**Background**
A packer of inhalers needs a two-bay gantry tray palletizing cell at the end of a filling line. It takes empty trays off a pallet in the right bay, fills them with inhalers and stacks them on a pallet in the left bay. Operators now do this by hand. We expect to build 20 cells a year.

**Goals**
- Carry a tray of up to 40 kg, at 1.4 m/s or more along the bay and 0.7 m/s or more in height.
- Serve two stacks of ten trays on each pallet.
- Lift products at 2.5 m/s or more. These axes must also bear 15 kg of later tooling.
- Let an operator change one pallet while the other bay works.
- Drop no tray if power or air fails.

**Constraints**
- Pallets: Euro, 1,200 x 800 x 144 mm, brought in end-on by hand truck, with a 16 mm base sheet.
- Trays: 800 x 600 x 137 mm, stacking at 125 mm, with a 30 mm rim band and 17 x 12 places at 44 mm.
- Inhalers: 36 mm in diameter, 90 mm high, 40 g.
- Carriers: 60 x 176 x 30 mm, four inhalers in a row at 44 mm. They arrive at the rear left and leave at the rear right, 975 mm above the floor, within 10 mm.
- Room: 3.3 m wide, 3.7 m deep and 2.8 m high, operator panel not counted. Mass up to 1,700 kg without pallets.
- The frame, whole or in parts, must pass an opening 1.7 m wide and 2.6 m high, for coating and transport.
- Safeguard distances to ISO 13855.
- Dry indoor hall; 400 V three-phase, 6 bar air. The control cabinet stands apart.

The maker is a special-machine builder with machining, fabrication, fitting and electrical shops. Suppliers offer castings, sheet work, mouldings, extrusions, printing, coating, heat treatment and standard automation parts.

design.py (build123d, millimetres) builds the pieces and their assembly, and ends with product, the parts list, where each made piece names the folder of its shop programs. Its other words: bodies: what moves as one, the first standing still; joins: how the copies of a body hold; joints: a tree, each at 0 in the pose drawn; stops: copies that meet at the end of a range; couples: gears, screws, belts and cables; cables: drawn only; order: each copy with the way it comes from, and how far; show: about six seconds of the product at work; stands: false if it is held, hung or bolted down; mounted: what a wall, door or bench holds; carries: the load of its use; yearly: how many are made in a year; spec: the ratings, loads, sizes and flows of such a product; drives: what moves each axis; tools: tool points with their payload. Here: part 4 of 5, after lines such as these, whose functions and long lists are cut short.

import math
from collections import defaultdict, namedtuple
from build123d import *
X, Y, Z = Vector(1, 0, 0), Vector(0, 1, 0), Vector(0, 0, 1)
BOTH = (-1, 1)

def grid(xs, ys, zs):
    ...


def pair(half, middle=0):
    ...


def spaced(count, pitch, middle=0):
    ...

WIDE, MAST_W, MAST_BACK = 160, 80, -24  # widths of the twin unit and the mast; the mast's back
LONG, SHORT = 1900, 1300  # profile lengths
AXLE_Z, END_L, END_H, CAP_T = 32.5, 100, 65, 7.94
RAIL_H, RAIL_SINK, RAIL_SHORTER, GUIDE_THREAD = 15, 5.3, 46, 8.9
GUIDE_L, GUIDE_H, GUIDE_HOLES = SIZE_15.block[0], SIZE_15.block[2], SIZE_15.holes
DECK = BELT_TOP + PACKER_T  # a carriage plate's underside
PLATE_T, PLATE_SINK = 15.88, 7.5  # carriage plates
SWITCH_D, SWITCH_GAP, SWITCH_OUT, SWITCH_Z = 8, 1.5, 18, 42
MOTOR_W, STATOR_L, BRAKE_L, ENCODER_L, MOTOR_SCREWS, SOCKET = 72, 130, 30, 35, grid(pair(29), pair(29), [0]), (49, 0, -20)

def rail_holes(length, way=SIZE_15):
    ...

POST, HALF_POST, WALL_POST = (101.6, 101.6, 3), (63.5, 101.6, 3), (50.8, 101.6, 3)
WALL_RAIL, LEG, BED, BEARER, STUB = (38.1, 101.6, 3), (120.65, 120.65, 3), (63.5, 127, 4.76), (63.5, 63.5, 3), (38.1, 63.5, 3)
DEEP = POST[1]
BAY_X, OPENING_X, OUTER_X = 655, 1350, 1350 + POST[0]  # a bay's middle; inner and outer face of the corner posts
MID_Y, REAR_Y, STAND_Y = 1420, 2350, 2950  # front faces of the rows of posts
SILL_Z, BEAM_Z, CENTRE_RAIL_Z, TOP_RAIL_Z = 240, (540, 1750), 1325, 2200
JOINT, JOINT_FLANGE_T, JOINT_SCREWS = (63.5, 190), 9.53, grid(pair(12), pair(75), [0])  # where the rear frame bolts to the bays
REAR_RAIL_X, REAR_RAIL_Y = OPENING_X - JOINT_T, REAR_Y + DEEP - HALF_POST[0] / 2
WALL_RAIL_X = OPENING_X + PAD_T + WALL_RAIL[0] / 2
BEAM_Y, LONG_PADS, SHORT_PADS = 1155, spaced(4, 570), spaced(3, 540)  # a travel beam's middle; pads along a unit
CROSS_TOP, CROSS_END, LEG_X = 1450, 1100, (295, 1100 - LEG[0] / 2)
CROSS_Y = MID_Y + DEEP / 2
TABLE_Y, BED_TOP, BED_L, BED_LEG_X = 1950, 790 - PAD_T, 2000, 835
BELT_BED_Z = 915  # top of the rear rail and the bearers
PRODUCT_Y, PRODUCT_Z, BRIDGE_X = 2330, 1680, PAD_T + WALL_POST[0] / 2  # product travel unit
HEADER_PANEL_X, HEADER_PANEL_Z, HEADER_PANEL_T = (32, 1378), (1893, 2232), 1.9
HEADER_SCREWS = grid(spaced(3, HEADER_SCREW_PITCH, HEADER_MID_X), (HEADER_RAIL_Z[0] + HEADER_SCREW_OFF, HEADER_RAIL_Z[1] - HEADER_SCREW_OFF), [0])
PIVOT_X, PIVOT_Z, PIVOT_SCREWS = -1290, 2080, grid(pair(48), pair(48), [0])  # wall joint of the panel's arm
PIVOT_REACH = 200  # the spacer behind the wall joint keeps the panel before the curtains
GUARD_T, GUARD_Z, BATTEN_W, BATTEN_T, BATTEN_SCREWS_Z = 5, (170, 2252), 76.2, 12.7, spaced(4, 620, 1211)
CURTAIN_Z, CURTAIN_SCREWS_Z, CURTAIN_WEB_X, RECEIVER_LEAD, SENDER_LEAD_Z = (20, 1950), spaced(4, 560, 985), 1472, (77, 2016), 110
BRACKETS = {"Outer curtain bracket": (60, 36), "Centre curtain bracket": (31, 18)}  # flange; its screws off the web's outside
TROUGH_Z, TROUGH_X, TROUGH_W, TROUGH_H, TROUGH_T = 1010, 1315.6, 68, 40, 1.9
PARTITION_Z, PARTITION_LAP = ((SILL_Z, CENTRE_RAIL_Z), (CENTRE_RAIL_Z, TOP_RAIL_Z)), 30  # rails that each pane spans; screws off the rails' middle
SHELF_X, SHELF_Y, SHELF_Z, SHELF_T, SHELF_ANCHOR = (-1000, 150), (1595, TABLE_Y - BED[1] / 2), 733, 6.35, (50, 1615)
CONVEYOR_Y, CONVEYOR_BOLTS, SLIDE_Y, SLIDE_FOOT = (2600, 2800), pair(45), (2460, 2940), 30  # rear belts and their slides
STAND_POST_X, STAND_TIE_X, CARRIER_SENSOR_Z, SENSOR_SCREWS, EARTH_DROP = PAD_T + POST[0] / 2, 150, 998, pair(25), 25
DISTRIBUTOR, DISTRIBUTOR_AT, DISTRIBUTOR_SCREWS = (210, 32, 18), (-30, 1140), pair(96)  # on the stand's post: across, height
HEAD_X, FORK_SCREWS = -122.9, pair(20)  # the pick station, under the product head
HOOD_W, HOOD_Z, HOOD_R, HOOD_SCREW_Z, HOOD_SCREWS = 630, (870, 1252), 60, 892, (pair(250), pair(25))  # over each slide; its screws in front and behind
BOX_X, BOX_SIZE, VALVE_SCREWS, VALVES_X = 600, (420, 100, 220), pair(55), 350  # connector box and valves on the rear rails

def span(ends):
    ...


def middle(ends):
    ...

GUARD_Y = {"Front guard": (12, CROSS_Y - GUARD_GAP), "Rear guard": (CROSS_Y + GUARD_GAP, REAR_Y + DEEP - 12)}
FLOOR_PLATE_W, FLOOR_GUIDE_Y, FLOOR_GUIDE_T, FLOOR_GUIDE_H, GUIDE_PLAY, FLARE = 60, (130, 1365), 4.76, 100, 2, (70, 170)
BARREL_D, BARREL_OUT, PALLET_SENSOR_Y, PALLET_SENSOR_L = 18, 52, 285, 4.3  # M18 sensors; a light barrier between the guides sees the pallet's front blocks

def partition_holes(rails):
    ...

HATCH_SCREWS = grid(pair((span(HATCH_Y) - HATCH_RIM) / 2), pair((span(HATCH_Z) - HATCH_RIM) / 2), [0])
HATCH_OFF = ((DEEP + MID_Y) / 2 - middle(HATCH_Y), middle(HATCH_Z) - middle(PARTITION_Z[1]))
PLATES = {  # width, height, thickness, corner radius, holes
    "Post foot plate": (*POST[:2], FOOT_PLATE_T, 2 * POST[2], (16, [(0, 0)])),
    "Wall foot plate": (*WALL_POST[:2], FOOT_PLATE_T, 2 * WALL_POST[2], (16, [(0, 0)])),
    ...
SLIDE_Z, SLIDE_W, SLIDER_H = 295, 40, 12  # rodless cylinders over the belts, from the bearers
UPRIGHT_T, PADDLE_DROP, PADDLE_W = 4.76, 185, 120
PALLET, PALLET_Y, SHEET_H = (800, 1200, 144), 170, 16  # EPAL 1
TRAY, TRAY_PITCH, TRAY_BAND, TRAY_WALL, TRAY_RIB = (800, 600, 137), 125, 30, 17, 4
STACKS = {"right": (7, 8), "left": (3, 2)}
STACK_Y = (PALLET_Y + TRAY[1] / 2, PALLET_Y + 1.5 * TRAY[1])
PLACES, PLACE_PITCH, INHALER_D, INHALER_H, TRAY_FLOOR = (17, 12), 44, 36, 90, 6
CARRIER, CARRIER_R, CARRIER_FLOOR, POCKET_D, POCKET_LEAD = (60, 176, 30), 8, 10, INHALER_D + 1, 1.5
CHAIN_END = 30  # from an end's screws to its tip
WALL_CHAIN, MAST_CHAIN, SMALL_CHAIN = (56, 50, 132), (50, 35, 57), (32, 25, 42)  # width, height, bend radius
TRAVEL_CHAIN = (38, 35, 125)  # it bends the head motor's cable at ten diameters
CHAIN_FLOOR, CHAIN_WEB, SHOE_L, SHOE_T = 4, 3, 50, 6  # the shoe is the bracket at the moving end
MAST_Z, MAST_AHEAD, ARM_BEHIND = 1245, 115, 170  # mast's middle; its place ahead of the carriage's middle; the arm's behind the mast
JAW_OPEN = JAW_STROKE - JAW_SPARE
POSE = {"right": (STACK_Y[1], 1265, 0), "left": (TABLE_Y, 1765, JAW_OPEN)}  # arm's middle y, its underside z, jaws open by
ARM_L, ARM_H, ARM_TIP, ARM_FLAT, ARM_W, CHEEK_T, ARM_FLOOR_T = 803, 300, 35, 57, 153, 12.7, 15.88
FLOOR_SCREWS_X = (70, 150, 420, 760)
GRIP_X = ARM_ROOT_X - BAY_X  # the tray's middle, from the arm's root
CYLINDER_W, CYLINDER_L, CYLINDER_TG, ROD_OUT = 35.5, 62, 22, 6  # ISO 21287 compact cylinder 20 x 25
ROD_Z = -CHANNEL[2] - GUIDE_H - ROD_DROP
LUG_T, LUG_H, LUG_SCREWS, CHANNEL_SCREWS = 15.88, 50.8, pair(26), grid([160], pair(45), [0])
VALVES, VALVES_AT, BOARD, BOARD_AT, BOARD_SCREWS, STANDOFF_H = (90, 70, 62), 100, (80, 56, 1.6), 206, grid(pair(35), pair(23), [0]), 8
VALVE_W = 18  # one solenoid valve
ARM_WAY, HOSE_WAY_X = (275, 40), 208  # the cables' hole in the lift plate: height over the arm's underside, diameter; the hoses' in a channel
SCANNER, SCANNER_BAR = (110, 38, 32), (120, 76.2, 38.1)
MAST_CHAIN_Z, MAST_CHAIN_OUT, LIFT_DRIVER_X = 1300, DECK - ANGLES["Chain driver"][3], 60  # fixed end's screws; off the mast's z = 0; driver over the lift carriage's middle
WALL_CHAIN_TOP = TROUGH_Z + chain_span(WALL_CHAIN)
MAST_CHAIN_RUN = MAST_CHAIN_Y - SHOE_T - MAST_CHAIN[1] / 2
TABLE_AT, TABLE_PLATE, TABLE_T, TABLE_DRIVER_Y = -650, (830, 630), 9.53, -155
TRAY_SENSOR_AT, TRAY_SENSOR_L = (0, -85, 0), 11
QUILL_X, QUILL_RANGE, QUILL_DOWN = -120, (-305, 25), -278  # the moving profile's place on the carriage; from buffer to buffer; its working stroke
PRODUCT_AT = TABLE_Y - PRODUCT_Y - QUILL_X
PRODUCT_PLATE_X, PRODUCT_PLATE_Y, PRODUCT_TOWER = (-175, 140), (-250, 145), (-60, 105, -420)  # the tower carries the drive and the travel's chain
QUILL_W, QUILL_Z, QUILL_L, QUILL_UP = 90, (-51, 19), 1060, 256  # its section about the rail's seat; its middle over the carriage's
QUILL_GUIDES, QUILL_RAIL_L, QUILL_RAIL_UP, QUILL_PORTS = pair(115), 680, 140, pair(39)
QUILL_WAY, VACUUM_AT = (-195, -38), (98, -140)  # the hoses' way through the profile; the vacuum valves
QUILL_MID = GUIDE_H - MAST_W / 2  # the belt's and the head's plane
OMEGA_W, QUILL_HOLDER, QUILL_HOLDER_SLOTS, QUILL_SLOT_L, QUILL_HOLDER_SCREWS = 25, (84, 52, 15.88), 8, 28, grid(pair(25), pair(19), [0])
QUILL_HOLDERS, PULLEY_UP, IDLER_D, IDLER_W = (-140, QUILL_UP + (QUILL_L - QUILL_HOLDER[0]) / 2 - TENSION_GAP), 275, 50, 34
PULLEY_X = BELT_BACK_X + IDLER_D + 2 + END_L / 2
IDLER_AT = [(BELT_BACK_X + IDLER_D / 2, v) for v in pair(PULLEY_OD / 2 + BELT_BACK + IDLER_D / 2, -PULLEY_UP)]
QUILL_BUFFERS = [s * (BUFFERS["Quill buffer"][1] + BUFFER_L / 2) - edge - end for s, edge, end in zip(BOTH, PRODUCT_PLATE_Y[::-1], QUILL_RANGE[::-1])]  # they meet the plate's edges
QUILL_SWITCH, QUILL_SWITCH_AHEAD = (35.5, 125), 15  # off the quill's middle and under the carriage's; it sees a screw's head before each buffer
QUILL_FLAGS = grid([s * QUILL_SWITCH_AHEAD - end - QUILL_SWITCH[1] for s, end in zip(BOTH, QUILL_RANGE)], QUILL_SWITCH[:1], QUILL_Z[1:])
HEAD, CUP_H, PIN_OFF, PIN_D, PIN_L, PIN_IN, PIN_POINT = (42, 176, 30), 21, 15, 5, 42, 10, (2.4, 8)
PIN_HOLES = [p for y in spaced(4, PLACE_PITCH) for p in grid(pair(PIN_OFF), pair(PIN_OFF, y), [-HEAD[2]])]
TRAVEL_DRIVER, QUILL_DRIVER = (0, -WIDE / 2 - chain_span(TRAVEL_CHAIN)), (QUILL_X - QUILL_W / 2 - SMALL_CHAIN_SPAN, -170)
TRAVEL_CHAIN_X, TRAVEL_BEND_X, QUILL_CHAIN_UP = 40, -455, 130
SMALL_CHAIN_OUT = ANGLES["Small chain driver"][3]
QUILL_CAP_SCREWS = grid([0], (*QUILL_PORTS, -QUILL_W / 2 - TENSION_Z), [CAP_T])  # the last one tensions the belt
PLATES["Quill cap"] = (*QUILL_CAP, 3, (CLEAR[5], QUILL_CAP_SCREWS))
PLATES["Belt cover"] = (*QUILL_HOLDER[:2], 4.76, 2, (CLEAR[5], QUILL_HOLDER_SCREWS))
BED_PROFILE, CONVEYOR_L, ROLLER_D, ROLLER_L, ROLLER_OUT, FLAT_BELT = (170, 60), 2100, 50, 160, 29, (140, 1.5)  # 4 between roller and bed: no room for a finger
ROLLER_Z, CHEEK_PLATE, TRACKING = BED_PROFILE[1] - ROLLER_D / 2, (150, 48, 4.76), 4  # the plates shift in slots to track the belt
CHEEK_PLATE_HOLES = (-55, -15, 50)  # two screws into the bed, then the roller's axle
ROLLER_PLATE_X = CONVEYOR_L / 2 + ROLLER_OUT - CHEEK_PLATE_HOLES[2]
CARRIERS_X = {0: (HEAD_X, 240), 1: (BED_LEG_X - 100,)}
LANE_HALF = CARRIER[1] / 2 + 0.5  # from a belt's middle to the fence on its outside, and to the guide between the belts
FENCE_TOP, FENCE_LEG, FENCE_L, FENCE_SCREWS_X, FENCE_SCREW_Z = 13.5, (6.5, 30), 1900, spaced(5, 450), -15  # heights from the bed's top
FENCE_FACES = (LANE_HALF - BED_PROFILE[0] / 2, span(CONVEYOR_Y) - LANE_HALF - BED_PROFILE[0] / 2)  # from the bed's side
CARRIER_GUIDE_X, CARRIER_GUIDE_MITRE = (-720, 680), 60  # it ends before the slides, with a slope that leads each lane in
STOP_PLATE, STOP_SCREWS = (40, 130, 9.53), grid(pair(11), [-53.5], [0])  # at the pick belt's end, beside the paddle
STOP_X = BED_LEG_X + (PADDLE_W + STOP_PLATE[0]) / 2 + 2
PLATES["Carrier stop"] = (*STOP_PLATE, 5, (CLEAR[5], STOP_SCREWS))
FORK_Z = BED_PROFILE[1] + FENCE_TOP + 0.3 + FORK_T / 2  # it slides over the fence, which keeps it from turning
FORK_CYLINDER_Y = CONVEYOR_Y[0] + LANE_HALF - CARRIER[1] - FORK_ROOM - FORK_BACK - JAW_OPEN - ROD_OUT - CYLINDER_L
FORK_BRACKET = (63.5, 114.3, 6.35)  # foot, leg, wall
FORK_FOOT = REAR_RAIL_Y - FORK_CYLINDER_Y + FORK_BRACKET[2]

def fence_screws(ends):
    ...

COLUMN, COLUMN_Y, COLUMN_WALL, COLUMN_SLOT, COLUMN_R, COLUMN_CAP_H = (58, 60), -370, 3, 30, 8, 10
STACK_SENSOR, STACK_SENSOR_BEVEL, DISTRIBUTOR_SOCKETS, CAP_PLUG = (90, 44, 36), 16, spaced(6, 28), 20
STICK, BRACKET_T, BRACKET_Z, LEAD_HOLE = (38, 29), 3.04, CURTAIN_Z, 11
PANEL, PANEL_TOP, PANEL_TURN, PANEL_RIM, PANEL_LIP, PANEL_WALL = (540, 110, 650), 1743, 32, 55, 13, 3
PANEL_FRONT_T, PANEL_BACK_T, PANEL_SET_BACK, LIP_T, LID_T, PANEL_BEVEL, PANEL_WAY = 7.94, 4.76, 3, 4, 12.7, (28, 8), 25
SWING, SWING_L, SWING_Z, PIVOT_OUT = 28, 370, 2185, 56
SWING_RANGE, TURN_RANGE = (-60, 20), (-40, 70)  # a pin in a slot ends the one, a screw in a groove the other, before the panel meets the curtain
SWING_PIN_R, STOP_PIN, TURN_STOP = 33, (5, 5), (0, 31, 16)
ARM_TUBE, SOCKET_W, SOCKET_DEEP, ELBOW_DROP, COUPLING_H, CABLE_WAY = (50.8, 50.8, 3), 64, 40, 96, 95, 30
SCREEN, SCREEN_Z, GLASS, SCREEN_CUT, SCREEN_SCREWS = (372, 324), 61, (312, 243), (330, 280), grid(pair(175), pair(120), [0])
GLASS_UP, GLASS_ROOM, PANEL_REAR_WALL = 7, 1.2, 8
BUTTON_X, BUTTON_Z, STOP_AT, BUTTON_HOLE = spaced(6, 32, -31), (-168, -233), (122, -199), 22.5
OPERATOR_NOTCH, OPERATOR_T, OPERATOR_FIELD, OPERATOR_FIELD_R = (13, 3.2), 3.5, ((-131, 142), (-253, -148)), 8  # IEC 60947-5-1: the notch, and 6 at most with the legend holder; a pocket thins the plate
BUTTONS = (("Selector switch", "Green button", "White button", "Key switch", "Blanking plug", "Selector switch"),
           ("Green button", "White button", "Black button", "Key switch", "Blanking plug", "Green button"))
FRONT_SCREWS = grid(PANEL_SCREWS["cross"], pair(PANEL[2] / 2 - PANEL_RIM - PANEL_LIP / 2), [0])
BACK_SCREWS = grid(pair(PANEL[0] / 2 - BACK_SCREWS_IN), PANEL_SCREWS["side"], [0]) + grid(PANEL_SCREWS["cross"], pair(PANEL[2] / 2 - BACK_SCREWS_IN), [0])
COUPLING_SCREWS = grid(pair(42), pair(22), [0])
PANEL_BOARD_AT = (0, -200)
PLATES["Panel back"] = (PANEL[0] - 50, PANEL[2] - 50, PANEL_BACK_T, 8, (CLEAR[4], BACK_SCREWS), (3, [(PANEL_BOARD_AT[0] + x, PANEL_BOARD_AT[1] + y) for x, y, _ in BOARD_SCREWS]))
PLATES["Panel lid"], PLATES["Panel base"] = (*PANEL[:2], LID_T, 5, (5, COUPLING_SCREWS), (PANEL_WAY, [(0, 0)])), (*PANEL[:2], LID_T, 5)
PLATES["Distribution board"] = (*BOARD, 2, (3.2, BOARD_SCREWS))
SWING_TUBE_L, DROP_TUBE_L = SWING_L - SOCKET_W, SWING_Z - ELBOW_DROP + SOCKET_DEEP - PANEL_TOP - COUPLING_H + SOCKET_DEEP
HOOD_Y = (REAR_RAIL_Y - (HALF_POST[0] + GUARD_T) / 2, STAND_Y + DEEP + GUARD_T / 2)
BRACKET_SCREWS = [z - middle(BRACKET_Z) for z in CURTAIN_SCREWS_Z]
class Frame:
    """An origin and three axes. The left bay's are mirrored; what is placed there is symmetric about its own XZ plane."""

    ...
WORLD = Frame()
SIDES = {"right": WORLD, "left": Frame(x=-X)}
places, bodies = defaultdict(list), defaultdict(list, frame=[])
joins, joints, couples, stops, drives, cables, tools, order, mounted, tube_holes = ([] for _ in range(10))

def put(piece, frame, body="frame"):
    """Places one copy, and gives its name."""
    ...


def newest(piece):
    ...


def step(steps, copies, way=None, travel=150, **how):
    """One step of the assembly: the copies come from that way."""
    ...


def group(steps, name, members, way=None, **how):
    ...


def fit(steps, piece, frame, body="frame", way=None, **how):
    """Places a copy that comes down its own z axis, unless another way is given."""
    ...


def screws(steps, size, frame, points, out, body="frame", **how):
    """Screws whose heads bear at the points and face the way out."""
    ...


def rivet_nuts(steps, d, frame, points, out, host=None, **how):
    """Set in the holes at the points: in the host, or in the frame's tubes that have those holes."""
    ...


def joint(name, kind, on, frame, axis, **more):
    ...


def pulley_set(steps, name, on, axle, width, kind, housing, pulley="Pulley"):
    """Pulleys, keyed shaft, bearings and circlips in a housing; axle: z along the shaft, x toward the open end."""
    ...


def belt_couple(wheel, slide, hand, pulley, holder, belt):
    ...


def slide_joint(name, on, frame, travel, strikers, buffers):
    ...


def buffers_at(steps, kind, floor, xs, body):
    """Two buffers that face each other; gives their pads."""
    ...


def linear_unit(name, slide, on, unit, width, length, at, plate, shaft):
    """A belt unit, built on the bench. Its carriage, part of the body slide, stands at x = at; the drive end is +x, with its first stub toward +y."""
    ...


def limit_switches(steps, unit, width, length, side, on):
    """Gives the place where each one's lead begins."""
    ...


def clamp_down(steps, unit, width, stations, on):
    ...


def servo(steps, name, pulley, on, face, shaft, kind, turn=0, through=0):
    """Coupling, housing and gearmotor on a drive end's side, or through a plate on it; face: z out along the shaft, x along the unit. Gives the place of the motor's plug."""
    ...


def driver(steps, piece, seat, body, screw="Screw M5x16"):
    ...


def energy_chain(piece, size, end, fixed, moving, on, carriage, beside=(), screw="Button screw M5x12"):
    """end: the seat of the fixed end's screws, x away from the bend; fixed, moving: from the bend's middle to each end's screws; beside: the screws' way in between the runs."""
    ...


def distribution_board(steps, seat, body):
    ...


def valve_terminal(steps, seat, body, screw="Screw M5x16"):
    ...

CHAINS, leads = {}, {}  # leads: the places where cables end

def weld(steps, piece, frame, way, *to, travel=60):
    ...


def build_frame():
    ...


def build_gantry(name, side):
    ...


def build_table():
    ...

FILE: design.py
def build_product_handler():
    travel, lift = "product travel", "product lift"
    unit = WORLD.at((0, PRODUCT_Y, PRODUCT_Z), -X, Y)
    steps, shaft, deck = linear_unit(travel, travel, "frame", unit, WIDE, SHORT, PRODUCT_AT, "Product carriage plate", "Beam drive shaft")
    leads[travel + " switches"] = limit_switches(steps, unit, WIDE, SHORT, 1, "frame")
    leads[travel] = servo(steps, travel, travel + " pulley", "frame", unit.at(((SHORT + END_L) / 2, WIDE / 2, AXLE_Z), Y, X), shaft, "Travel motor", 180)
    driver(steps, "Small chain driver", deck.at((*TRAVEL_DRIVER, 0), -Z, -Y), travel)
    driver(steps, "Small chain driver", deck.at((*QUILL_DRIVER, PLATE_T), Z, -X), travel)

    seat = deck.at((QUILL_X, 0, PLATE_T + GUIDE_H), -Z, -Y)  # the rail's seat: x up
    bench = []
    step(bench, put("Quill", seat.at((QUILL_UP, 0, 0)), lift))
    fit(bench, "Quill rail", seat.at((QUILL_RAIL_UP, 0, 0)), lift)
    screws(bench, "Screw M4x16", seat, [(x + QUILL_RAIL_UP, y, RAIL_H - RAIL_SINK) for x, y, _ in rail_holes(QUILL_RAIL_L)], Z, lift)
    for s, x in zip(BOTH, QUILL_GUIDES):
        fit(bench, "Guide block", seat.at((x, 0, 0)), travel, seat.x * s, travel=QUILL_L)
    buffers = buffers_at(bench, "Quill buffer", seat, QUILL_BUFFERS, lift)
    screws(bench, "Button screw M6x10", seat, QUILL_FLAGS, Z, lift)
    head, tooling = seat.at((QUILL_UP - QUILL_L / 2, 0, QUILL_MID), X, Z), []
    plate = step(tooling, put("Suction head", head, lift))
    cups = spaced(4, PLACE_PITCH)
    screws(tooling, "Push-in fitting", head, grid([0], cups, [0]), Z, lift)
    for y in cups:
        step(tooling, [put(piece, head.at((0, y, -HEAD[2])), lift) for piece in ("Cup fitting", "Suction cup")], -Z)
    joins.extend([pin, plate, "glue"] for pin in step(tooling, [put("Locating pin", head.at(p), lift) for p in PIN_HOLES], -Z))  # retaining compound
    group(steps, "quill", bench, deck.z)
    screws(steps, "Screw M5x25", deck, [(QUILL_X + v, y + u, 0) for y in QUILL_GUIDES for u, v, _ in GUIDE_HOLES], -Z, travel)
    slide_joint(lift, travel, seat, QUILL_RANGE, [newest("Product carriage plate")] * 2, buffers[::-1])
    leads[lift + " switch"] = deck.at((QUILL_X - QUILL_SWITCH[0], QUILL_SWITCH[1], 0), -Z)
    fit(steps, "Quill limit switch", leads[lift + " switch"], travel, travel=25)

    axle, bench = deck.at((PULLEY_X, -PULLEY_UP, PLATE_T + MAST_W / 2), -Z, X), []
    housing = step(bench, put("Mast end block", deck.at((PULLEY_X, AXLE_Z - PULLEY_UP, PLATE_T + MAST_W / 2), -Y, X), travel))
    shaft, pulleys = pulley_set(bench, lift + " pulley", travel, axle, MAST_W, "Head drive shaft", housing, "Head pulley")
    group(steps, "drive head", bench, deck.z)
    leads[lift] = servo(steps, lift, lift + " pulley", travel, deck.at((PULLEY_X, -PULLEY_UP, 0), -Z, X), shaft, "Head motor", through=PLATE_T)
    for k, (x, y) in enumerate(IDLER_AT):
        stud, wheel = deck.at((x, y, PLATE_T)), f"{lift} idler {k + 1}"
        step(steps, [put("Idler stud", stud, travel), put("Idler roller", stud.at((0, 0, 23)), wheel)], deck.z)
        joint(wheel, "hinge", travel, stud, Z)
    clamps = [seat.at((x, -QUILL_W / 2, QUILL_MID), -Y, X * s) for s, x in zip(BOTH, QUILL_HOLDERS)]
    holders = step(steps, [put("Quill belt holder", clamp, lift) for clamp in clamps], deck.z)
    belt = step(steps, put("Omega belt", deck.at((PULLEY_X, -PULLEY_UP, PLATE_T + MAST_W / 2)), travel), in_place="threaded")
    for clamp in clamps:
        fit(steps, "Belt cover", clamp.at((0, 0, QUILL_HOLDER[2])), lift, travel=20)
        screws(steps, "Screw M5x30", clamp, [(x, y, QUILL_HOLDER[2] + PLATES["Belt cover"][2]) for x, y, _ in QUILL_HOLDER_SCREWS], Z, lift)
    cap = seat.at((QUILL_UP + QUILL_L / 2, 0, QUILL_MID), X, -Z)
    fit(steps, "Quill cap", cap, lift)
    screws(steps, "Screw M5x20", cap, QUILL_CAP_SCREWS[:2], Z, lift)
    screws(steps, "Screw M5x35", cap, QUILL_CAP_SCREWS[2:], Z, lift)
    group(steps, "suction head", tooling, -Z)
    screws(steps, "Screw M5x35", head, grid([0], QUILL_PORTS, [6 - HEAD[2]]), -Z, lift, travel=90)
    belt_couple(lift + " pulley", lift, 1, pulleys[0], holders[1], belt)
    leads["vacuum"] = valve_terminal(steps, deck.at((*VACUUM_AT, PLATE_T), Z, Y), travel)
    group(order, "product handler", steps, unit.z, travel=30)
    clamp_down(order, unit, WIDE, SHORT_PADS, "frame")
    leads["product chain"] = energy_chain("Product travel chain", TRAVEL_CHAIN, unit.at((TRAVEL_CHAIN_X, -WIDE / 2, DECK - SMALL_CHAIN_OUT), -Y, X),
                                          TRAVEL_CHAIN_X - TRAVEL_BEND_X, PRODUCT_AT + TRAVEL_DRIVER[0] - TRAVEL_BEND_X, "frame", travel)
    leads["quill chain"] = energy_chain("Product lift chain", SMALL_CHAIN, seat.at((QUILL_CHAIN_UP, QUILL_W / 2, GUIDE_H - SMALL_CHAIN_OUT), Y, -X), 400, 400 + QUILL_CHAIN_UP + QUILL_DRIVER[1], lift, travel, [X * -45])
    tools.append({"on": plate, "at": list(head.origin), "payload_kg": 15})  # the axes' rating, at the quill's end; each cup of this head holds 11 N, and lifts an inhaler of 0.4 N
    leads["head"], leads["product deck"] = head, deck

def build_rear_belts():
    # Carriers come in at the left on the feed belt, cross at the right, pass the head on the pick belt, cross back at the left, and leave empty at the right.
    # The sensor looks across both belts and sees each one pass; the drum motors count on from there, and the fork centres it under the head.
    for foot in [WORLD.at((s * BED_LEG_X, end, BELT_BED_Z), Z, Y * e) for s in (1, -1) for e, end in zip((1, -1), SLIDE_Y)]:
        rivet_nuts(order, 5, foot, grid([SLIDE_FOOT], pair(15), [0]), Z)
        fit(order, "Slide upright", foot)
        screws(order, "Screw M5x16", foot, grid([SLIDE_FOOT], pair(15), [UPRIGHT_T]), Z)
    for k, y in enumerate(CONVEYOR_Y):
        bed, bench, name = WORLD.at((0, y, BELT_BED_Z)), [], ("pick belt", "feed belt")[k]
        step(bench, put("Conveyor bed", bed))
        rollers = [step(bench, [put(piece + " axle", axle), put(piece + " shell", axle, body)], X * s)
                   for s, piece, body in ((1, "Drum motor", name), (-1, "Return roller", name + " roller")) for axle in [bed.at((s * (CONVEYOR_L / 2 + ROLLER_OUT), 0, ROLLER_Z), Y)]]
        belt = step(bench, put("Flat belt", bed.at((0, 0, ROLLER_Z))), in_place="threaded")
        for s in BOTH:
            plates = [bed.at((e * ROLLER_PLATE_X, s * BED_PROFILE[0] / 2, ROLLER_Z), Y * s, X * e) for e in BOTH]
            step(bench, [put("Roller plate", plate) for plate in plates], Y * s)
            step(bench, [put("Screw M5x16", plate.at((x, 0, CHEEK_PLATE[2]))) for plate in plates for x in CHEEK_PLATE_HOLES], Y * s)
        for piece, s, ends in [("Carrier fence", BOTH[k], pair(FENCE_L / 2))] + [("Carrier guide", 1, CARRIER_GUIDE_X)] * (k == 0):
            wall = bed.at((0, s * BED_PROFILE[0] / 2, BED_PROFILE[1]), Z, X * s)
            fit(bench, piece, wall, way=wall.y)
            screws(bench, "Screw M5x16", wall, fence_screws(ends), Y)
            if s < 0:
                stop = wall.at((STOP_X, middle(FENCE_FACES) + STOP_SCREWS[0][1], FENCE_TOP), Z, -X)
                fit(bench, "Carrier stop", stop)
                screws(bench, "Screw M5x20", stop, [(x, y, STOP_PLATE[2]) for x, y, _ in STOP_SCREWS], Z)
        group(order, name, bench, Z, travel=100)
        screws(order, "Screw M6x10", bed, grid(pair(BED_LEG_X), CONVEYOR_BOLTS, [-BEARER[2]]), -Z, travel=80)  # through the holes in the bearers' undersides
        for s, body in ((1, name), (-1, name + " roller")):
            joint(body, "hinge", "frame", bed.at((s * (CONVEYOR_L / 2 + ROLLER_OUT), 0, ROLLER_Z)), Y)
        couples.append({"follows": name + " roller", "drive": name, "between": [rollers[1][1], rollers[0][1]], "belt": belt})
        drives.append({"joint": name, "by": rollers[0], "rated": 3, "peak": 6, "speed": 690})
        for x in CARRIERS_X[k]:
            seat = bed.at((x, LANE_HALF - CARRIER[1] / 2 if x == HEAD_X else 0, BED_PROFILE[1] + FLAT_BELT[1]))
            joins.append([carrier := fit(order, "Carrier", seat, travel=40), belt, "rests"])
            joins.extend([c, carrier, "rests"] for c in step(order, [put("Inhaler", seat.at((0, v, CARRIER_FLOOR))) for v in spaced(4, PLACE_PITCH)], Z, travel=30))
    for s, name, y in ((1, "carrier slide", CONVEYOR_Y[1]), (-1, "return slide", CONVEYOR_Y[0])):
        axis, bench = WORLD.at((s * BED_LEG_X, middle(SLIDE_Y), BELT_BED_Z + SLIDE_Z), Z, Y * s), []
        slider = axis.at((abs(y - middle(SLIDE_Y)), 0, 0))
        parts = step(bench, [put("Slide barrel", axis), put("Slider", slider, name)])
        under = slider.at((0, 0, -SLIDE_W / 2 - SLIDER_H))
        fit(bench, "Paddle", under, name, -Z)
        screws(bench, "Screw M5x12", under, grid(pair(20), [0], [-UPRIGHT_T]), -Z, name)
        group(order, name, bench, Z, travel=300)
        for e in BOTH:
            screws(order, "Screw M5x12", axis, grid([e * (span(SLIDE_Y) / 2 + UPRIGHT_T)], pair(14), [0]), X * e)
        joint(name, "slide", "frame", slider, -X, range=[0, span(CONVEYOR_Y)])
        drives.append({"joint": name, "by": parts, "rated": 250, "peak": 295, "speed": 300})
    distance_sensor("Carrier sensor", WORLD.at((STAND_POST_X, STAND_Y, CARRIER_SENSOR_Z), -Y))
    box = leads["distributor"] = WORLD.at((STAND_POST_X + DISTRIBUTOR_AT[0], STAND_Y, DISTRIBUTOR_AT[1]), -Y, Z)
    rivet_nuts(order, 5, box, grid(DISTRIBUTOR_SCREWS, [0], [0]), Z)
    fit(order, "Sensor distributor", box, travel=20)
    screws(order, "Screw M5x30", box, grid(DISTRIBUTOR_SCREWS, [0], DISTRIBUTOR[2:]), Z)
    valves = WORLD.at((VALVES_X, REAR_RAIL_Y, BELT_BED_Z))
    rivet_nuts(order, 5, valves, grid(VALVE_SCREWS, [0], [0]), Z)
    leads["rear valves"] = valve_terminal(order, valves, "frame", "Screw M5x20")


def build_fork():
    """On a cylinder like the grippers'. It meets the carrier before the end of its stroke."""
    name, foot, bench = "centring fork", WORLD.at((HEAD_X, FORK_CYLINDER_Y - FORK_BRACKET[2], BELT_BED_Z), Z, Y), []
    rivet_nuts(order, 5, foot, grid([FORK_FOOT], FORK_SCREWS, [0]), Z)
    fit(order, "Fork bracket", foot)
    screws(order, "Screw M5x16", foot, grid([FORK_FOOT], FORK_SCREWS, [FORK_BRACKET[2]]), Z)
    axis = leads[name] = WORLD.at((HEAD_X, FORK_CYLINDER_Y, BELT_BED_Z + FORK_Z), Y, -X)
    parts = step(bench, [put("Gripper cylinder", axis), put("Gripper cylinder rod", axis, name)])
    fork = fit(bench, "Centring fork", WORLD.at(tuple(axis.point(0, 0, CYLINDER_L + ROD_OUT))), name, Y)
    group(order, name, bench, Z, travel=60)
    screws(order, "Screw M5x16", axis, grid(pair(CYLINDER_TG / 2), pair(CYLINDER_TG / 2), [-FORK_BRACKET[2]]), -Z)
    joint(name, "slide", "frame", axis, Z, range=[0, JAW_OPEN])
    stops.append({"joint": name, "at": JAW_OPEN, "between": [fork, "Carrier-1"]})
    drives.append({"joint": name, "by": parts, "rated": 140, "peak": 188, "speed": 80})


def distance_sensor(piece, seat):
    rivet_nuts(order, 5, seat, grid(SENSOR_SCREWS, [0], [0]), Z)
    step(order, put(piece, seat), path=[list(Z * 60), list(Y * -150)])
    screws(order, "Screw M5x50", seat, grid(SENSOR_SCREWS, [0], [STACK_SENSOR[2]]), Z)
    leads[piece.lower()] = seat


# ---------------------------------------------------------------- guards, curtains, panel, floor guides and the load
def build_guards():
    for name, side in SIDES.items():
        wall = side.at((OUTER_X, 0, middle(GUARD_Z)), X, Y)
        posts = (DEEP / 2, CROSS_Y, REAR_Y + DEEP / 2)
        rivet_nuts(order, 6, side, grid([OUTER_X], posts, BATTEN_SCREWS_Z), X)
        step(order, [put(piece, wall.at((middle(ys), 0, 0))) for piece, ys in GUARD_Y.items()], side.x)
        step(order, [put("Batten", side.at((OUTER_X + GUARD_T + BATTEN_T / 2, y, middle(GUARD_Z)))) for y in posts], side.x)
        screws(order, "Button screw M6x35", side, grid([OUTER_X + GUARD_T + BATTEN_T], posts, BATTEN_SCREWS_Z), X)
        rivet_nuts(order, 5, side, [(x, 0, z) for x, z, _ in HEADER_SCREWS], -Y)
        fit(order, name.capitalize() + " header panel", WORLD.at((side.x.X * middle(HEADER_PANEL_X), 0, middle(HEADER_PANEL_Z)), -Y))
        screws(order, "Button screw M5x16", side, [(x, -HEADER_PANEL_T, z) for x, z, _ in HEADER_SCREWS[1::2]], -Y)  # the lower row also holds the curtain's cover, and follows with it
    for piece, rails in zip(("Lower partition", "Upper partition"), PARTITION_Z):
        pane, bench = WORLD.at((-POST[0] / 2, (DEEP + MID_Y) / 2, middle(rails)), -X, -Y), []
        step(bench, put(piece, pane))
        if piece == "Upper partition":
            hatch = pane.at((*HATCH_OFF, GUARD_T))
            fit(bench, "Hatch frame", hatch)
            screws(bench, "Button screw M5x10", hatch, [(u, v, -GUARD_T) for u, v, _ in HATCH_SCREWS], -Z)
        rivet_nuts(order, 5, pane, partition_holes(rails), Z)
        group(order, piece.lower(), bench, -X, travel=60)
        screws(order, "Button screw M5x16", pane, [(u, v, GUARD_T) for u, v, _ in partition_holes(rails)], Z, travel=60)
    for x in pair(BED_LEG_X):
        hood = WORLD.at((x, HOOD_Y[0], HOOD_Z[0]), Z, Y)
        seats = [WORLD.at((x, y, HOOD_SCREW_Z), Y * s, X) for s, y in zip(BOTH, HOOD_Y)]
        for seat, xs in zip(seats, HOOD_SCREWS):
            rivet_nuts(order, 5, seat, grid(xs, [0], [-GUARD_T / 2]), Z)
        fit(order, "Hood", hood, travel=400)
        for seat, xs in zip(seats, HOOD_SCREWS):
            screws(order, "Button screw M5x16", seat, grid(xs, [0], [GUARD_T / 2]), Z)
    # It looks aslant at the left bay's rear stack, and sees the tenth tray: the pallet is full.
    distance_sensor("Stack sensor", WORLD.at((-HALF_POST[0] - 35, CROSS_Y - LEG[1] / 2, CROSS_TOP - LEG[0] / 2), -Y, Z))


def close_column(steps, end):
    """A cap, and the screw from the rear that pins it."""
    fit(steps, "Column cap", end, travel=60)
    screws(steps, "Screw M3x8", WORLD, [tuple(end.point(COLUMN[0] / 2, 0, -CAP_PLUG / 2) + Y * COLUMN[1] / 2)], Y)


def build_curtains():
    columns, length = {}, span(CURTAIN_Z)
    for name, side in SIDES.items():
        for x, s, kind, bracket in zip((CURTAIN_WEB_X, 0), BOTH, ("Curtain sender", "Curtain receiver"), BRACKETS):
            corner, bench = side.at((x, 0, middle(BRACKET_Z)), -Y, X * s), []
            rivet_nuts(order, 6, corner, grid([BRACKETS[bracket][1]], BRACKET_SCREWS, [0]), Z)
            fit(order, bracket, corner)
            screws(order, "Button screw M6x20", corner, grid([BRACKETS[bracket][1]], BRACKET_SCREWS, [BRACKET_T]), Z)
            foot = columns[name, kind] = side.at((x + s * BRACKET_T, COLUMN_Y, CURTAIN_Z[0]), Z, X * s)
            step(bench, put("Curtain column", Frame(foot.point(0, 0, length / 2), foot.x, Y, foot.x.cross(Y))))
            close_column(bench, foot.at(z=-Z))
            group(order, f"{name} {kind.lower()} column", bench, foot.x)
        fit(order, "Header grommet", side.at((RECEIVER_LEAD[0], -HEADER_PANEL_T, RECEIVER_LEAD[1]), -Y), travel=20)
    heights = [z - CURTAIN_Z[0] for z in CURTAIN_SCREWS_Z]
    for (name, kind), foot in columns.items():
        if (name, kind) == ("right", "Curtain receiver"):  # the centre pair is bolted back to back
            screws(order, "Button screw M5x20", foot, grid([COLUMN_WALL], [0], heights), X, travel=90)
            continue
        if kind == "Curtain sender":
            screws(order, "Button screw M5x12", foot, grid([-BRACKET_T], [0], heights), -X)
            fit(order, "Column grommet", foot.at((-BRACKET_T, 0, SENDER_LEAD_Z - CURTAIN_Z[0]), -X), travel=20)
        screws(order, "Nut M5", foot, grid([COLUMN_WALL], [0], heights), X, travel=70)
    for (name, kind), foot in columns.items():
        stick = leads[name, kind] = foot.at((COLUMN[0] - COLUMN_WALL - 3 - STICK[0] / 2, 0, 5))
        fit(order, kind, stick, travel=length)
        close_column(order, foot.at((0, 0, length)))
        if kind == "Curtain receiver":
            leads[name, kind] = stick.at((0, 0, length + 20))
            fit(order, "Curtain plug", leads[name, kind])
    for side in SIDES.values():
        fit(order, "Curtain cover", side.at((CURTAIN_WEB_X / 2, -HEADER_PANEL_T, CURTAIN_Z[1]), Z, -Y), path=[list(Z * 40), list(Y * -10), list(Z * 700)])  # between the header's grommet and the curtain's plug
        screws(order, "Button screw M5x16", side, [(x, -2 * HEADER_PANEL_T, z) for x, z, _ in HEADER_SCREWS[::2]], -Y)


def lock(steps, frame, point, body):
    """The screw that holds a tube in its socket."""
    screws(steps, "Button screw M6x10", frame, [point], Y, body)


def build_panel():
    root, spacer = WORLD.at((PIVOT_X, -HEADER_PANEL_T, PIVOT_Z), -Y), []
    rear = step(spacer, put("Pivot rear plate", root))
    neck = weld(spacer, "Pivot tube", root.at((0, 0, JOINT_FLANGE_T)), root.z, rear)
    weld(spacer, "Pivot front plate", root.at((0, 0, PIVOT_REACH - JOINT_FLANGE_T)), root.z, neck)
    group(order, "pivot spacer", spacer, -Y)
    screws(order, "Screw M6x20", root, [(u, v, JOINT_FLANGE_T) for u, v, _ in PIVOT_SCREWS], Z)
    pivot = WORLD.at((PIVOT_X, -HEADER_PANEL_T - PIVOT_REACH - PIVOT_OUT, PIVOT_Z))
    swing = pivot.at((0, 0, SWING_Z - PIVOT_Z)).turned(SWING - 90)
    base, head = step(order, [put("Wall joint", pivot), put("Wall joint head", swing, "panel arm")], -Y)
    screws(order, "Screw M6x20", pivot, [(u, PIVOT_OUT - 10, v) for u, v, _ in PIVOT_SCREWS], -Y)
    joint("panel arm", "hinge", "frame", pivot, Z, range=list(SWING_RANGE), holds_by=[base, head])
    stops.extend({"joint": "panel arm", "at": at, "between": [head, base]} for at in SWING_RANGE)
    fit(order, "Swing tube", swing.at((SOCKET_W / 2, 0, 0), X, -Z), "panel arm")
    lock(order, swing, ((SOCKET_W + SOCKET_DEEP) / 2, SOCKET_W / 2, 0), "panel arm")
    elbow = swing.at((SWING_L, 0, 0), Z, -X)
    fit(order, "Elbow", elbow, "panel arm", swing.x)
    lock(order, elbow, ((SOCKET_W + SOCKET_DEEP) / 2, SOCKET_W / 2, 0), "panel arm")
    fit(order, "Drop tube", elbow.at((0, 0, SOCKET_DEEP - ELBOW_DROP - DROP_TUBE_L)), "panel arm", -Z)
    lock(order, elbow, (0, SOCKET_W / 2, SOCKET_DEEP / 2 - ELBOW_DROP), "panel arm")

    hang = elbow.at((0, 0, PANEL_TOP - SWING_Z))
    top = WORLD.at(tuple(hang.origin)).turned(PANEL_TURN)
    face = top.at((0, -PANEL[1] / 2, -PANEL[2] / 2), -Y)  # x to the right, y up
    bench, members = [], []
    for piece, inward, half in (("Panel top", -Y, PANEL[2]), ("Panel side", X, PANEL[0]), ("Panel side", -X, PANEL[0]), ("Panel bottom", Y, PANEL[2])):
        members.append(fit(bench, piece, face.at(tuple(inward * (-half / 2)), Z.cross(inward), inward), "panel", face.way(-inward)))
    joins.extend([end, flank, "weld"] for end in members[::3] for flank in members[1:3])  # TIG, dressed flush
    for piece, z, way, near in (("Panel lid", -LID_T, Z, members[:3]), ("Panel base", -PANEL[2], -Z, members[1:])):
        lid = fit(bench, piece, top.at((0, 0, z)), "panel", way)
        joins.extend([lid, member, "weld"] for member in near)
    fit(bench, "Panel grommet", top.at((0, 0, -PANEL_RIM), -Z), "panel", travel=20)
    plate = face.at((0, 0, -PANEL_SET_BACK))
    fit(bench, "Panel front", plate.at((0, 0, -PANEL_FRONT_T)), "panel")
    screws(bench, "Screw M4x8", plate, [(x, y, -PANEL_FRONT_T - LIP_T) for x, y, _ in FRONT_SCREWS], -Z, "panel")
    screen = plate.at((0, SCREEN_Z, 0))
    joins.append([*step(bench, [put("Touch PC", screen, "panel"), put("Touch screen", screen.at((0, GLASS_UP, 5)), "panel")], face.z), "glue"])
    screws(bench, "Screw M4x12", screen, [(x, y, -PANEL_FRONT_T) for x, y, _ in SCREEN_SCREWS], -Z, "panel")
    for kind, x, y in [(kind, x, y) for row, y in zip(BUTTONS, BUTTON_Z) for kind, x in zip(row, BUTTON_X)] + [("Stop button", *STOP_AT)]:
        seat = plate.at((x, y, 0), Z, Y)
        lens = [put(kind + " cap", seat.at((0, 0, 14 if kind == "Stop button" else 9)), "panel")] if kind.endswith("button") else []
        step(bench, [put(kind, seat, "panel"), *lens], face.z)
        fit(bench, "Operator nut", seat.at((0, 0, -OPERATOR_T), -Z), "panel")
    door, back_steps = face.at((0, 0, -PANEL[1] - PANEL_BACK_T)), []
    step(back_steps, put("Panel back", door, "panel"))
    distribution_board(back_steps, door.at((*PANEL_BOARD_AT, PANEL_BACK_T)), "panel")
    group(bench, "panel back", back_steps, -face.z)
    screws(bench, "Button screw M4x12", door, BACK_SCREWS, -Z, "panel")
    flange, socket_copy = step(bench, [put("Panel flange", top, "panel"), put("Panel coupling", hang, "panel arm")], Z)
    screws(bench, "Screw M5x16", top, [(x, y, 6) for x, y, _ in COUPLING_SCREWS], Z, "panel")
    stop, = screws(bench, "Button screw M5x12", top, [TURN_STOP], Y, "panel")
    group(order, "panel", bench, -Z, travel=60)
    lock(order, hang, (0, SOCKET_W / 2, COUPLING_H - SOCKET_DEEP / 2), "panel arm")
    joint("panel", "hinge", "panel arm", hang, Z, range=list(TURN_RANGE), holds_by=[socket_copy, flange])
    stops.extend({"joint": "panel", "at": at, "between": [stop, socket_copy]} for at in TURN_RANGE)
    leads["panel"] = pivot, swing, face


def build_bay(name, side):
    for s in BOTH:
        bench, x = [], BAY_X + s * (PALLET[0] / 2 + GUIDE_PLAY + FLOOR_GUIDE_T / 2)
        strip = step(bench, put("Floor guide", side.at((x, FLOOR_GUIDE_Y[0], FLOOR_GUIDE_H / 2), X * s, Y)))
        floor = side.at((x + s * (FLOOR_GUIDE_T + FLOOR_PLATE_W) / 2, middle(FLOOR_GUIDE_Y), 0), Z, Y)
        joins.append([plate := fit(bench, "Floor plate", floor, way=side.x * s), strip, "weld"])  # TIG, stitched
        sensor = leads[name, "pallet", s] = side.at((x + s * FLOOR_GUIDE_T / 2, PALLET_SENSOR_Y, FLOOR_GUIDE_H / 2), X * s)
        fit(bench, "Pallet sensor", sensor, travel=20)
        group(order, f"{name} floor guide {s}", bench, Z, travel=30)
        mounted.append(plate)
    load = []
    pallet = step(load, put("Pallet", side.at((BAY_X, PALLET_Y + PALLET[1] / 2, 0))))
    joins.append([sheet := fit(load, "Base sheet", side.at((BAY_X, PALLET_Y + PALLET[1] / 2, PALLET[2]))), pallet, "rests"])
    for y, count in zip(STACK_Y, STACKS[name]):
        below = sheet
        for k in range(count):
            seat = side.at((BAY_X, y, PALLET[2] + SHEET_H + k * TRAY_PITCH))
            held = (name, y, k + 1) == ("right", POSE["right"][0], count)
            tray = fit(load, "Tray", seat, "right outer jaw" if held else "frame")
            joins.append([tray, leads["right jaws"][0] if held else below, "rests"])
            below = tray
        if (name, y) == ("left", STACK_Y[0]):
            joins.append([fit(load, "Tray load", seat.at((0, 0, 3))), below, "rests"])
    opened = {copy: list(X * s * JAW_OPEN) for s, end in zip(BOTH, ("inner", "outer")) for copy in bodies[f"right {end} jaw"] if copy != below}
    group(order, name + " pallet", load, -Y, travel=1700, **({"aside": opened} if name == "right" else {}))
    mounted.append(pallet)


build_frame()
build_table()
for bay in SIDES.items():
    build_gantry(*bay)
build_product_handler()
build_rear_belts()
build_fork()
build_guards()
build_curtains()
build_panel()
for bay in SIDES.items():
    build_bay(*bay)

OVER_STACK = {"left travel": STACK_Y[1] - POSE["left"][0]}
FIRST = {"right travel": {"right lift": POSE["left"][1] - POSE["right"][1]},  # an arm travels above the crossbeam
         "left lift": OVER_STACK, "table": OVER_STACK, "right outer jaw": {"right lift": 50}}
for axis in joints:
    if axis["name"] in FIRST:
        axis["after"] = FIRST[axis["name"]]


# ---------------------------------------------------------------- cables and hoses
# Looms are tied to the tubes that they follow, and to both ends of each chain; ties and motor plugs are left off
CABLE = {"servo": (12, "#f06a1e rubber"), "bus": (7, "black rubber"), "lead": (4, "black rubber"), "wire": (3, "black rubber"), "air": (8, "#2a7fc4 plastic"), "hose": (4, "#20282c plastic"),
         "earth": (5, "#9bb82a plastic"), "safety": (5, "#d9c02a plastic"), "data": (6, "#3d9a50 plastic")}
LANE, BEND = 13, 3.1  # pitch of the cables in a loom; bend radius in diameters
BOX_Y, LOOM_Z, TOP_LOOM_Z = REAR_RAIL_Y, SILL_Z + DEEP / 2 + 17, 2120
BOARD_PLUGS, BOARD_PLUG_H = {"bus": (-10, 19), "valves": (-22, -19), "scanner": (-4, -19), "outer jaw": (14, -19), "inner jaw": (21, 3), "height": (7, 3)}, 7
BOX_ENDS = {"right": BOX_X + BOX_SIZE[0] / 2, "left": BOX_SIZE[0] / 2 - BOX_X}


def via(body, frame, *points):
    return [(body, frame.point(*p), 0) for p in points]


def loom(frame, points, lane):
    """One cable's way in a loom on the frame; the lanes are three abreast, and keep their order round every corner."""
    points = [frame.point(*p) for p in points]
    ways = [(b - a).normalized() for a, b in zip(points, points[1:])]
    off = Z.cross(ways[0]) * LANE * (lane % 3 - 1) + Z * LANE * (lane // 3)
    way = [points[0] + off]
    for p, a, b in zip(points[1:], ways, ways[1:]):
        k = off.dot(b) / (1 + a.dot(b))
        way.append(p + off - a * k)
        off -= (a + b) * k
    return [("frame", p, 0) for p in way + [points[-1] + off]]


def in_chain(name, across, lead_in, lead_out):
    """From the chain's fixed end to its moving end, with a straight run outside each."""
    bend, ((_, _, r), fixed, moving), on, carriage = leads[name]
    return [(on, bend.point(fixed + lead_in, across, -r), 0), (on, bend.point(-r, across, -r), r), (carriage, bend.point(-r, across, r), r), (carriage, bend.point(moving + lead_out, across, r), 0)]


def cable(kind, *ways):
    """Rounds the corners of a way and lists it."""
    (d, finish), way = CABLE[kind], [corner for part in ways for corner in part]
    runs = [(b[1] - a[1]).normalized() for a, b in zip(way, way[1:])]
    through = [(*way[0][:2], runs[0])]
    for (body, p, r), a, b in zip(way[1:], runs, runs[1:]):
        cut = (r or BEND * d) * math.tan(math.radians(a.get_angle(b)) / 2)
        through += [(body, p - a * cut, a), (body, p + b * cut, b)]
    through.append((*way[-1][:2], runs[-1]))
    through = [t for t, before in zip(through, [None] + through) if not before or (t[1] - before[1]).length > 0.5]
    cables.append({"d": d, "finish": finish, "through": [[body, list(p), list(v)] for body, p, v in through]})


def into(body, port, run):
    """The last, straight run into a socket that faces along its frame's z."""
    return via(body, port, (0, 0, run), (0, 0, 0))


def fitting(terminal, valve, side):
    return terminal.at((spaced(4, VALVES[0] / 4)[valve], 14 * side, VALVES[2] + 10))


def from_plug(body, board, lead, run):
    """Straight up from a lead's plug on an arm's board."""
    return via(body, board, (*BOARD_PLUGS[lead], BOARD_PLUG_H), (*BOARD_PLUGS[lead], run))


def over_floor(name, s, x):
    """From under a sill along the floor, and up into a pallet sensor."""
    sensor, lying = leads[name, "pallet", s], CABLE["lead"][0] / 2 + 0.5
    rise = sensor.point(0, 0, BARREL_OUT + 65)
    return via("frame", SIDES[name], (x, PALLET_SENSOR_Y, lying)) + via("frame", WORLD, (rise.X, rise.Y, lying)) + into("frame", sensor.at((0, 0, BARREL_OUT)), 20)


def wire_arm(name):
    lift, arm = name + " lift", leads[name + " arm"]
    terminal, board = arm.at((VALVES_AT, 0, ARM_FLOOR_T)), arm.at((BOARD_AT, 0, ARM_FLOOR_T + STANDOFF_H + BOARD[2])).proper()
    cable("lead", from_plug(lift, board, "valves", 45), via(lift, terminal, ((VALVES[0] * 3 / 4 + VALVE_W) / 2, 0, 50)))
    for k, end in enumerate(("outer", "inner")):
        cylinder, x = leads[f"{name} {end} jaw"], GRIP_X + BOTH[k] * HOSE_WAY_X
        low = -CYLINDER_W / 2 - 8
        for s, port in zip(BOTH, (6, CYLINDER_L - 6)):
            cable("hose", into(lift, fitting(terminal, 2 + k, s), 22 + 6 * k)[::-1], via(lift, arm, (250, 6 * s, 110), *[(350, 16 * s, 42), (GRIP_X + 60, 16 * s, 42)] * k, (x, 6 * s, 42 if k else 110), (x, 6 * s, ROD_Z + low - 16)),
                  via(lift, cylinder, (low - 16, 0, port), (low, 0, port)))
        cable("wire", from_plug(lift, board, end + " jaw", 30), via(lift, arm, *[(GRIP_X, 28, 34), (x - 60, 0, 34)] * k, (x + 7 * BOTH[k], 0, 34), (x + 7 * BOTH[k], 0, ROD_Z)),
              via(lift, cylinder, (0, 48, -LUG_T - 12), (0, 48, 25), (0, CYLINDER_W / 2 - 3, 25)))
    cable("lead", from_plug(lift, board, "height", 66), via(lift, arm, (GRIP_X, 0, 92), (GRIP_X, 0, ARM_FLOOR_T + BARREL_OUT)))
    if name == "right":
        y, z, x = -(ARM_W + SCANNER_BAR[1]) / 2, ARM_FLOOR_T - SCANNER_BAR[2] - SCANNER[2] / 2, middle(FLOOR_SCREWS_X[:2]) - SCANNER[0] / 2
        cable("lead", from_plug(lift, board, "scanner", 110), via(lift, arm, (27, -25, 135), (27, -25, z), (27, y, z), (x, y, z)))
    return terminal, board


def wire_bay(name, side):
    travel, lift, mast, arm = name + " travel", name + " lift", leads[name + " mast"], leads[name + " arm"]
    terminal, board = wire_arm(name)

    def wall(lane, y):
        """Along the rear sill and the wall's sill."""
        return loom(side, [(BOX_ENDS[name], BOX_Y, LOOM_Z), (WALL_RAIL_X - 150, BOX_Y, LOOM_Z), (WALL_RAIL_X, BOX_Y - 150, LOOM_Z), (WALL_RAIL_X, y, LOOM_Z)], lane)

    def to_mast(lane, across):
        """Up behind the lower beam, and through the wall's chain."""
        y, x = CROSS_Y + 150 + 15 * lane, OUTER_X - 20
        rise = via("frame", side, (x, y, LOOM_Z + 130), (x, y, TROUGH_Z + WALL_CHAIN[1] / 2))
        return wall(lane, y) + rise + in_chain(name + " wall chain", across, y - CROSS_Y - CHAIN_END, 90)

    def top(lane, *end):
        """Up the rear corner post, and on under the top rail."""
        x, y, z = OPENING_X - 25, REAR_Y - 25, LOOM_Z + 3 * LANE
        return loom(side, [(BOX_ENDS[name], BOX_Y, z), (x - 220, BOX_Y, z), (x - 125, y, z), (x, y, z), *[(x, y, end[0])], *end[1:]], lane)

    cable("servo", top(0, 2010), into("frame", leads[travel], 120))
    cable("servo", to_mast(4, -14), via(travel, mast, (170, 120, -57), (290, 120, AXLE_Z), (620, 120, AXLE_Z), (720, 100, AXLE_Z + 12), ((LONG + END_L) / 2 - SOCKET[0], 135, AXLE_Z)), into(travel, leads[lift], 0)[1:])
    for kind, lane, across, end in (("bus", 3, -2, from_plug(lift, board, "bus", ARM_WAY[0] - 25)[::-1]), ("air", 5, 8, into(lift, fitting(terminal, 0, -1), ARM_WAY[0] - 88))):
        chain = in_chain(name + " mast chain", across, 110, ARM_WAY[0] - ARM_H / 2 - LIFT_DRIVER_X - CHAIN_END)
        cable(kind, to_mast(lane, across), via(travel, mast, (195, 120, -72 - across)), chain, via(lift, arm, (20, MAST_CHAIN_RUN - ARM_BEHIND, ARM_WAY[0])), end)
    for k, tip in enumerate(leads[lift + " switches"]):
        z = tip.Z - MAST_Z
        cable("lead", to_mast(6 + k, 16 + 5 * k), via(travel, mast, (WALL_CHAIN_TOP - MAST_Z - SHOE_T - WALL_CHAIN[1] / 2, 120, -20), (60 * BOTH[k] + 60, 76, -20), (z, 76, -20), (z, 76, SWITCH_Z)), [(travel, tip, 0)])
    for k, tip in enumerate(leads[travel + " switches"]):
        cable("lead", wall(2 * k, tip.Y), via("frame", side, (abs(tip.X), tip.Y, LOOM_Z)), [("frame", tip, 0)])
    x = OUTER_X - 35
    cable("lead", wall(8, PALLET_SENSOR_Y + 90), via("frame", side, (x, PALLET_SENSOR_Y, LOOM_Z + 2 * LANE)), over_floor(name, 1, x))
    x = CURTAIN_WEB_X + 18
    cable("lead", wall(1, 220), via("frame", side, (OUTER_X - 25, 170, LOOM_Z), (OUTER_X - 25, 170, SENDER_LEAD_Z), (x, 170, SENDER_LEAD_Z), (x, COLUMN_Y, SENDER_LEAD_Z)),
          via("frame", leads[name, "Curtain sender"], (-STICK[0] / 2, 0, SENDER_LEAD_Z - CURTAIN_Z[0] - 5)))

    ahead = (TOP_LOOM_Z, (WALL_RAIL_X, REAR_Y - 90, TOP_LOOM_Z), (WALL_RAIL_X, 260, TOP_LOOM_Z))
    (x, z), y = RECEIVER_LEAD, DEEP + 25
    cable("lead", top(5, *ahead), via("frame", side, (OPENING_X - 40, y, TOP_LOOM_Z + LANE), (x, y, TOP_LOOM_Z + LANE), (x, y, z), (x, -40, z)), via("frame", leads[name, "Curtain receiver"], (0, 0, 125), (0, 0, 80)))
    if name == "right":
        return
    pivot, swing, face = leads["panel"]
    floor = -PANEL[1] + STANDOFF_H + BOARD[2]
    for kind, lane, u, end in (("bus", 1, 0, [(0, -182, -74), (0, -182, floor)]), ("data", 4, -6.5, [(-6.5, 150, -84), (-6.5, 150, -PANEL_SET_BACK - 55)]),
                               ("safety", 2, 6.5, [(STOP_AT[0], -100, -80), (*STOP_AT, -80), (*STOP_AT, -PANEL_SET_BACK - 52)])):
        cable(kind, top(lane, *ahead), via("frame", pivot, (u, 220 + PIVOT_REACH, 0), (u, 0, 0)), via("panel arm", swing, (0, u, 0), (SWING_L, u, 0)), via("panel", face, (u, 262, -PANEL[1] / 2), (u, 215, -84), *end))
    cable("lead", via("panel", face, (-25, -182, floor), (-25, -182, -80), (-25, -20, -80), (-25, -20, -PANEL_SET_BACK - 55)))
    wired = [(x, y) for row, y in zip(BUTTONS, BUTTON_Z) for kind, x in zip(row, BUTTON_X) if kind != "Blanking plug"]
    for u, (x, y) in zip(spaced(len(wired), 5), wired):
        cable("wire", via("panel", face, (u, PANEL_BOARD_AT[1], floor), (u, PANEL_BOARD_AT[1], -70), (x, y, -70), (x, y, -PANEL_SET_BACK - 52)))


def wire_table():
    y, z = TABLE_Y + 110, BED_TOP - BED[0] - 25

    def rise(lane):
        """Along the bed's tie and up its leg."""
        return loom(WORLD, [(BED_LEG_X - 55, BOX_Y - BOX_SIZE[1] / 2, LOOM_Z), (BED_LEG_X - 55, BOX_Y - 110, LOOM_Z), (BED_LEG_X, BOX_Y - 170, LOOM_Z), (BED_LEG_X, y, LOOM_Z), (BED_LEG_X, y, z)], lane)

    cable("servo", rise(2), via("frame", leads["table"], (0, z - leads["table"].origin.Z, 160)), into("frame", leads["table"], 160))
    for k, tip in enumerate(leads["table switches"]):
        cable("lead", rise(3 + k), via("frame", WORLD, (tip.X, y + 20, z), (tip.X, y + 20, tip.Z)), [("frame", tip, 0)])
    x, top = SHELF_X[1] + 50, leads["table top"]
    chain = in_chain("table chain", 0, x - SHELF_ANCHOR[0] - CHAIN_END, 40)
    cable("lead", rise(1), via("frame", WORLD, (x, y, z), (x, chain[0][1].Y, z)), chain,
          via("table", top, (70, chain[-1][1].Y - TABLE_Y, -70), (*TRAY_SENSOR_AT[:2], -70), (*TRAY_SENSOR_AT[:2], -TABLE_T - SWITCH_OUT)))
    sensor, behind = leads["stack sensor"], MID_Y + DEEP + 30
    cable("lead", rise(0), via("frame", WORLD, (x + 10, y - 10, z), (x + 10, behind, z), (sensor.origin.X, behind, z), (sensor.origin.X, behind, CROSS_TOP - 170)),
          via("frame", sensor, (-110, 0, STACK_SENSOR[2] / 2), (-STACK_SENSOR[0] / 2, 0, STACK_SENSOR[2] / 2)))
    under = SILL_Z - DEEP / 2 - 6
    for k, (name, side) in enumerate(SIDES.items()):  # down the centre post, and forward under the sill
        sill = via("frame", side, (70, behind + 10 * (k + 1), z - 10), (70, behind + 10 * (k + 1), under), (70, MID_Y - 30, under), (40, MID_Y - 90, under), (40, PALLET_SENSOR_Y, under))
        cable("lead", rise(5 + k), via("frame", WORLD, (x + 20 + 10 * k, y - 10, z - 10), (x + 20 + 10 * k, behind + 10 * (k + 1), z - 10)), sill, over_floor(name, -1, 40))

def wire_product_handler():
    travel, lift, deck, head, terminal = "product travel", "product lift", leads["product deck"], leads["head"], leads["vacuum"]
    x, y, z = STAND_TIE_X, STAND_Y + 80, PRODUCT_Z + (WIDE + TRAVEL_CHAIN[1]) / 2

    def rise(lane, *end):
        """Along the stand's tie and up its post."""
        start = LOOM_Z + 5 * LANE
        return loom(WORLD, [(-BOX_ENDS["left"], BOX_Y, start), (x, BOX_Y, start), (x, BOX_Y + 200, LOOM_Z), (x, y, LOOM_Z), (x, y, end[0]), *end[1:]], lane)

    def to_carriage(lane, across, lead_out):
        """Along the bridge, and through the chain."""
        return rise(lane, z, (x, STAND_Y - 30, z), (BRIDGE_X + 10, STAND_Y - 140, z), (BRIDGE_X + 10, PRODUCT_Y + 330, z)) + in_chain("product chain", across, 80, lead_out)

    cable("servo", rise(4, 1440), via("frame", WORLD, *grid((x, leads[travel].origin.X), [STAND_Y - 15], [1440])), into("frame", leads[travel], 90))
    for k, tip in enumerate(leads[travel + " switches"]):
        beside, under = BRIDGE_X + 40 + 6 * k, tip.Z - 22
        cable("lead", rise(3 + 2 * k, PRODUCT_Z - 40), via("frame", WORLD, (x, STAND_Y - 20, PRODUCT_Z - 40), *[(beside, STAND_Y - 60, PRODUCT_Z - 40)] * (k == 0),
                                                                 (beside, tip.Y, PRODUCT_Z - 40), (beside, tip.Y, under), (tip.X, tip.Y, under)), [("frame", tip, 0)])
    run, plug = TRAVEL_DRIVER[1] + SHOE_T + TRAVEL_CHAIN[1] / 2, PULLEY_X + SOCKET[0]
    cable("servo", to_carriage(0, -9, plug - TRAVEL_DRIVER[0] - CHAIN_END), via(travel, deck, (plug, run, -120)), into(travel, leads[lift], 100))
    sensor, box = leads["carrier sensor"], leads["distributor"]
    cable("lead", rise(6, DISTRIBUTOR_AT[1] + 120), via("frame", WORLD, (x, STAND_Y - DISTRIBUTOR[2] / 2, DISTRIBUTOR_AT[1] + 150)), via("frame", box, (150, 0, DISTRIBUTOR[2] / 2), (DISTRIBUTOR[0] / 2, 0, DISTRIBUTOR[2] / 2)))
    cable("lead", via("frame", box, *grid(DISTRIBUTOR_SOCKETS[:1], [0], (DISTRIBUTOR[2] + 6, 55))), via("frame", sensor, (STACK_SENSOR[0] / 2 + 25, 55, 55), (STACK_SENSOR[0] / 2 + 25, 0, STACK_SENSOR[2] / 2), (STACK_SENSOR[0] / 2, 0, STACK_SENSOR[2] / 2)))
    over, low, beyond = PLATE_T + 125, PLATE_T + 20, PRODUCT_PLATE_X[1] + 20
    cable("air", to_carriage(1, 3, beyond - 25 - CHAIN_END), via(travel, deck, (beyond - 25, run, over)), into(travel, fitting(terminal, 0, -1), 53))
    cable("lead", to_carriage(2, 11.5, beyond - CHAIN_END), via(travel, deck, (beyond, run, low), (beyond, VACUUM_AT[1] + 75, low)), via(travel, terminal, (75, -14, 20), (VALVES[0] / 2, -14, 20)))
    cable("lead", via(travel, leads[lift + " switch"], (0, 0, SWITCH_OUT), (0, 0, SWITCH_OUT + 16)), via(travel, deck, (beyond, QUILL_SWITCH[1], -SWITCH_OUT - 16), (beyond, QUILL_SWITCH[1], low), (beyond, 0, low)),
          via(travel, terminal, (95, 14, 20), (VALVES[0] / 2, 14, 20)))
    for k, cup in enumerate(spaced(4, PLACE_PITCH)):
        across, (u, v) = spaced(4, 5)[k], ((0, 0), (3, -2), (-3, -2), (0, 3))[k]
        hole_z, hole_x = QUILL_UP + QUILL_WAY[0] + u + PRODUCT_Z - head.origin.Z, QUILL_WAY[1] - QUILL_MID + v
        chain = in_chain("quill chain", across, 15 if k else 60, 40 + 5 * k)[::-1]
        down = cup + 10 * (k == 3)  # the last one passes over the belt's holder
        inside = via(lift, head, (hole_x, -QUILL_W / 2 - 22, hole_z), (hole_x, down, hole_z), (hole_x, down, 110)) if k else []
        cable("hose", into(travel, fitting(terminal, k, 1), 22)[::-1], via(travel, deck, (QUILL_DRIVER[0] + SHOE_T + SMALL_CHAIN[1] / 2, QUILL_DRIVER[1] + 70 + 5 * k, over - 30)), chain[:-1] if k else chain,
              via(lift, head, (15 + across, -QUILL_W / 2 - SMALL_CHAIN[1] / 2, 362)) if k else [], inside, into(lift, head.at((0, cup, 16)), 50))
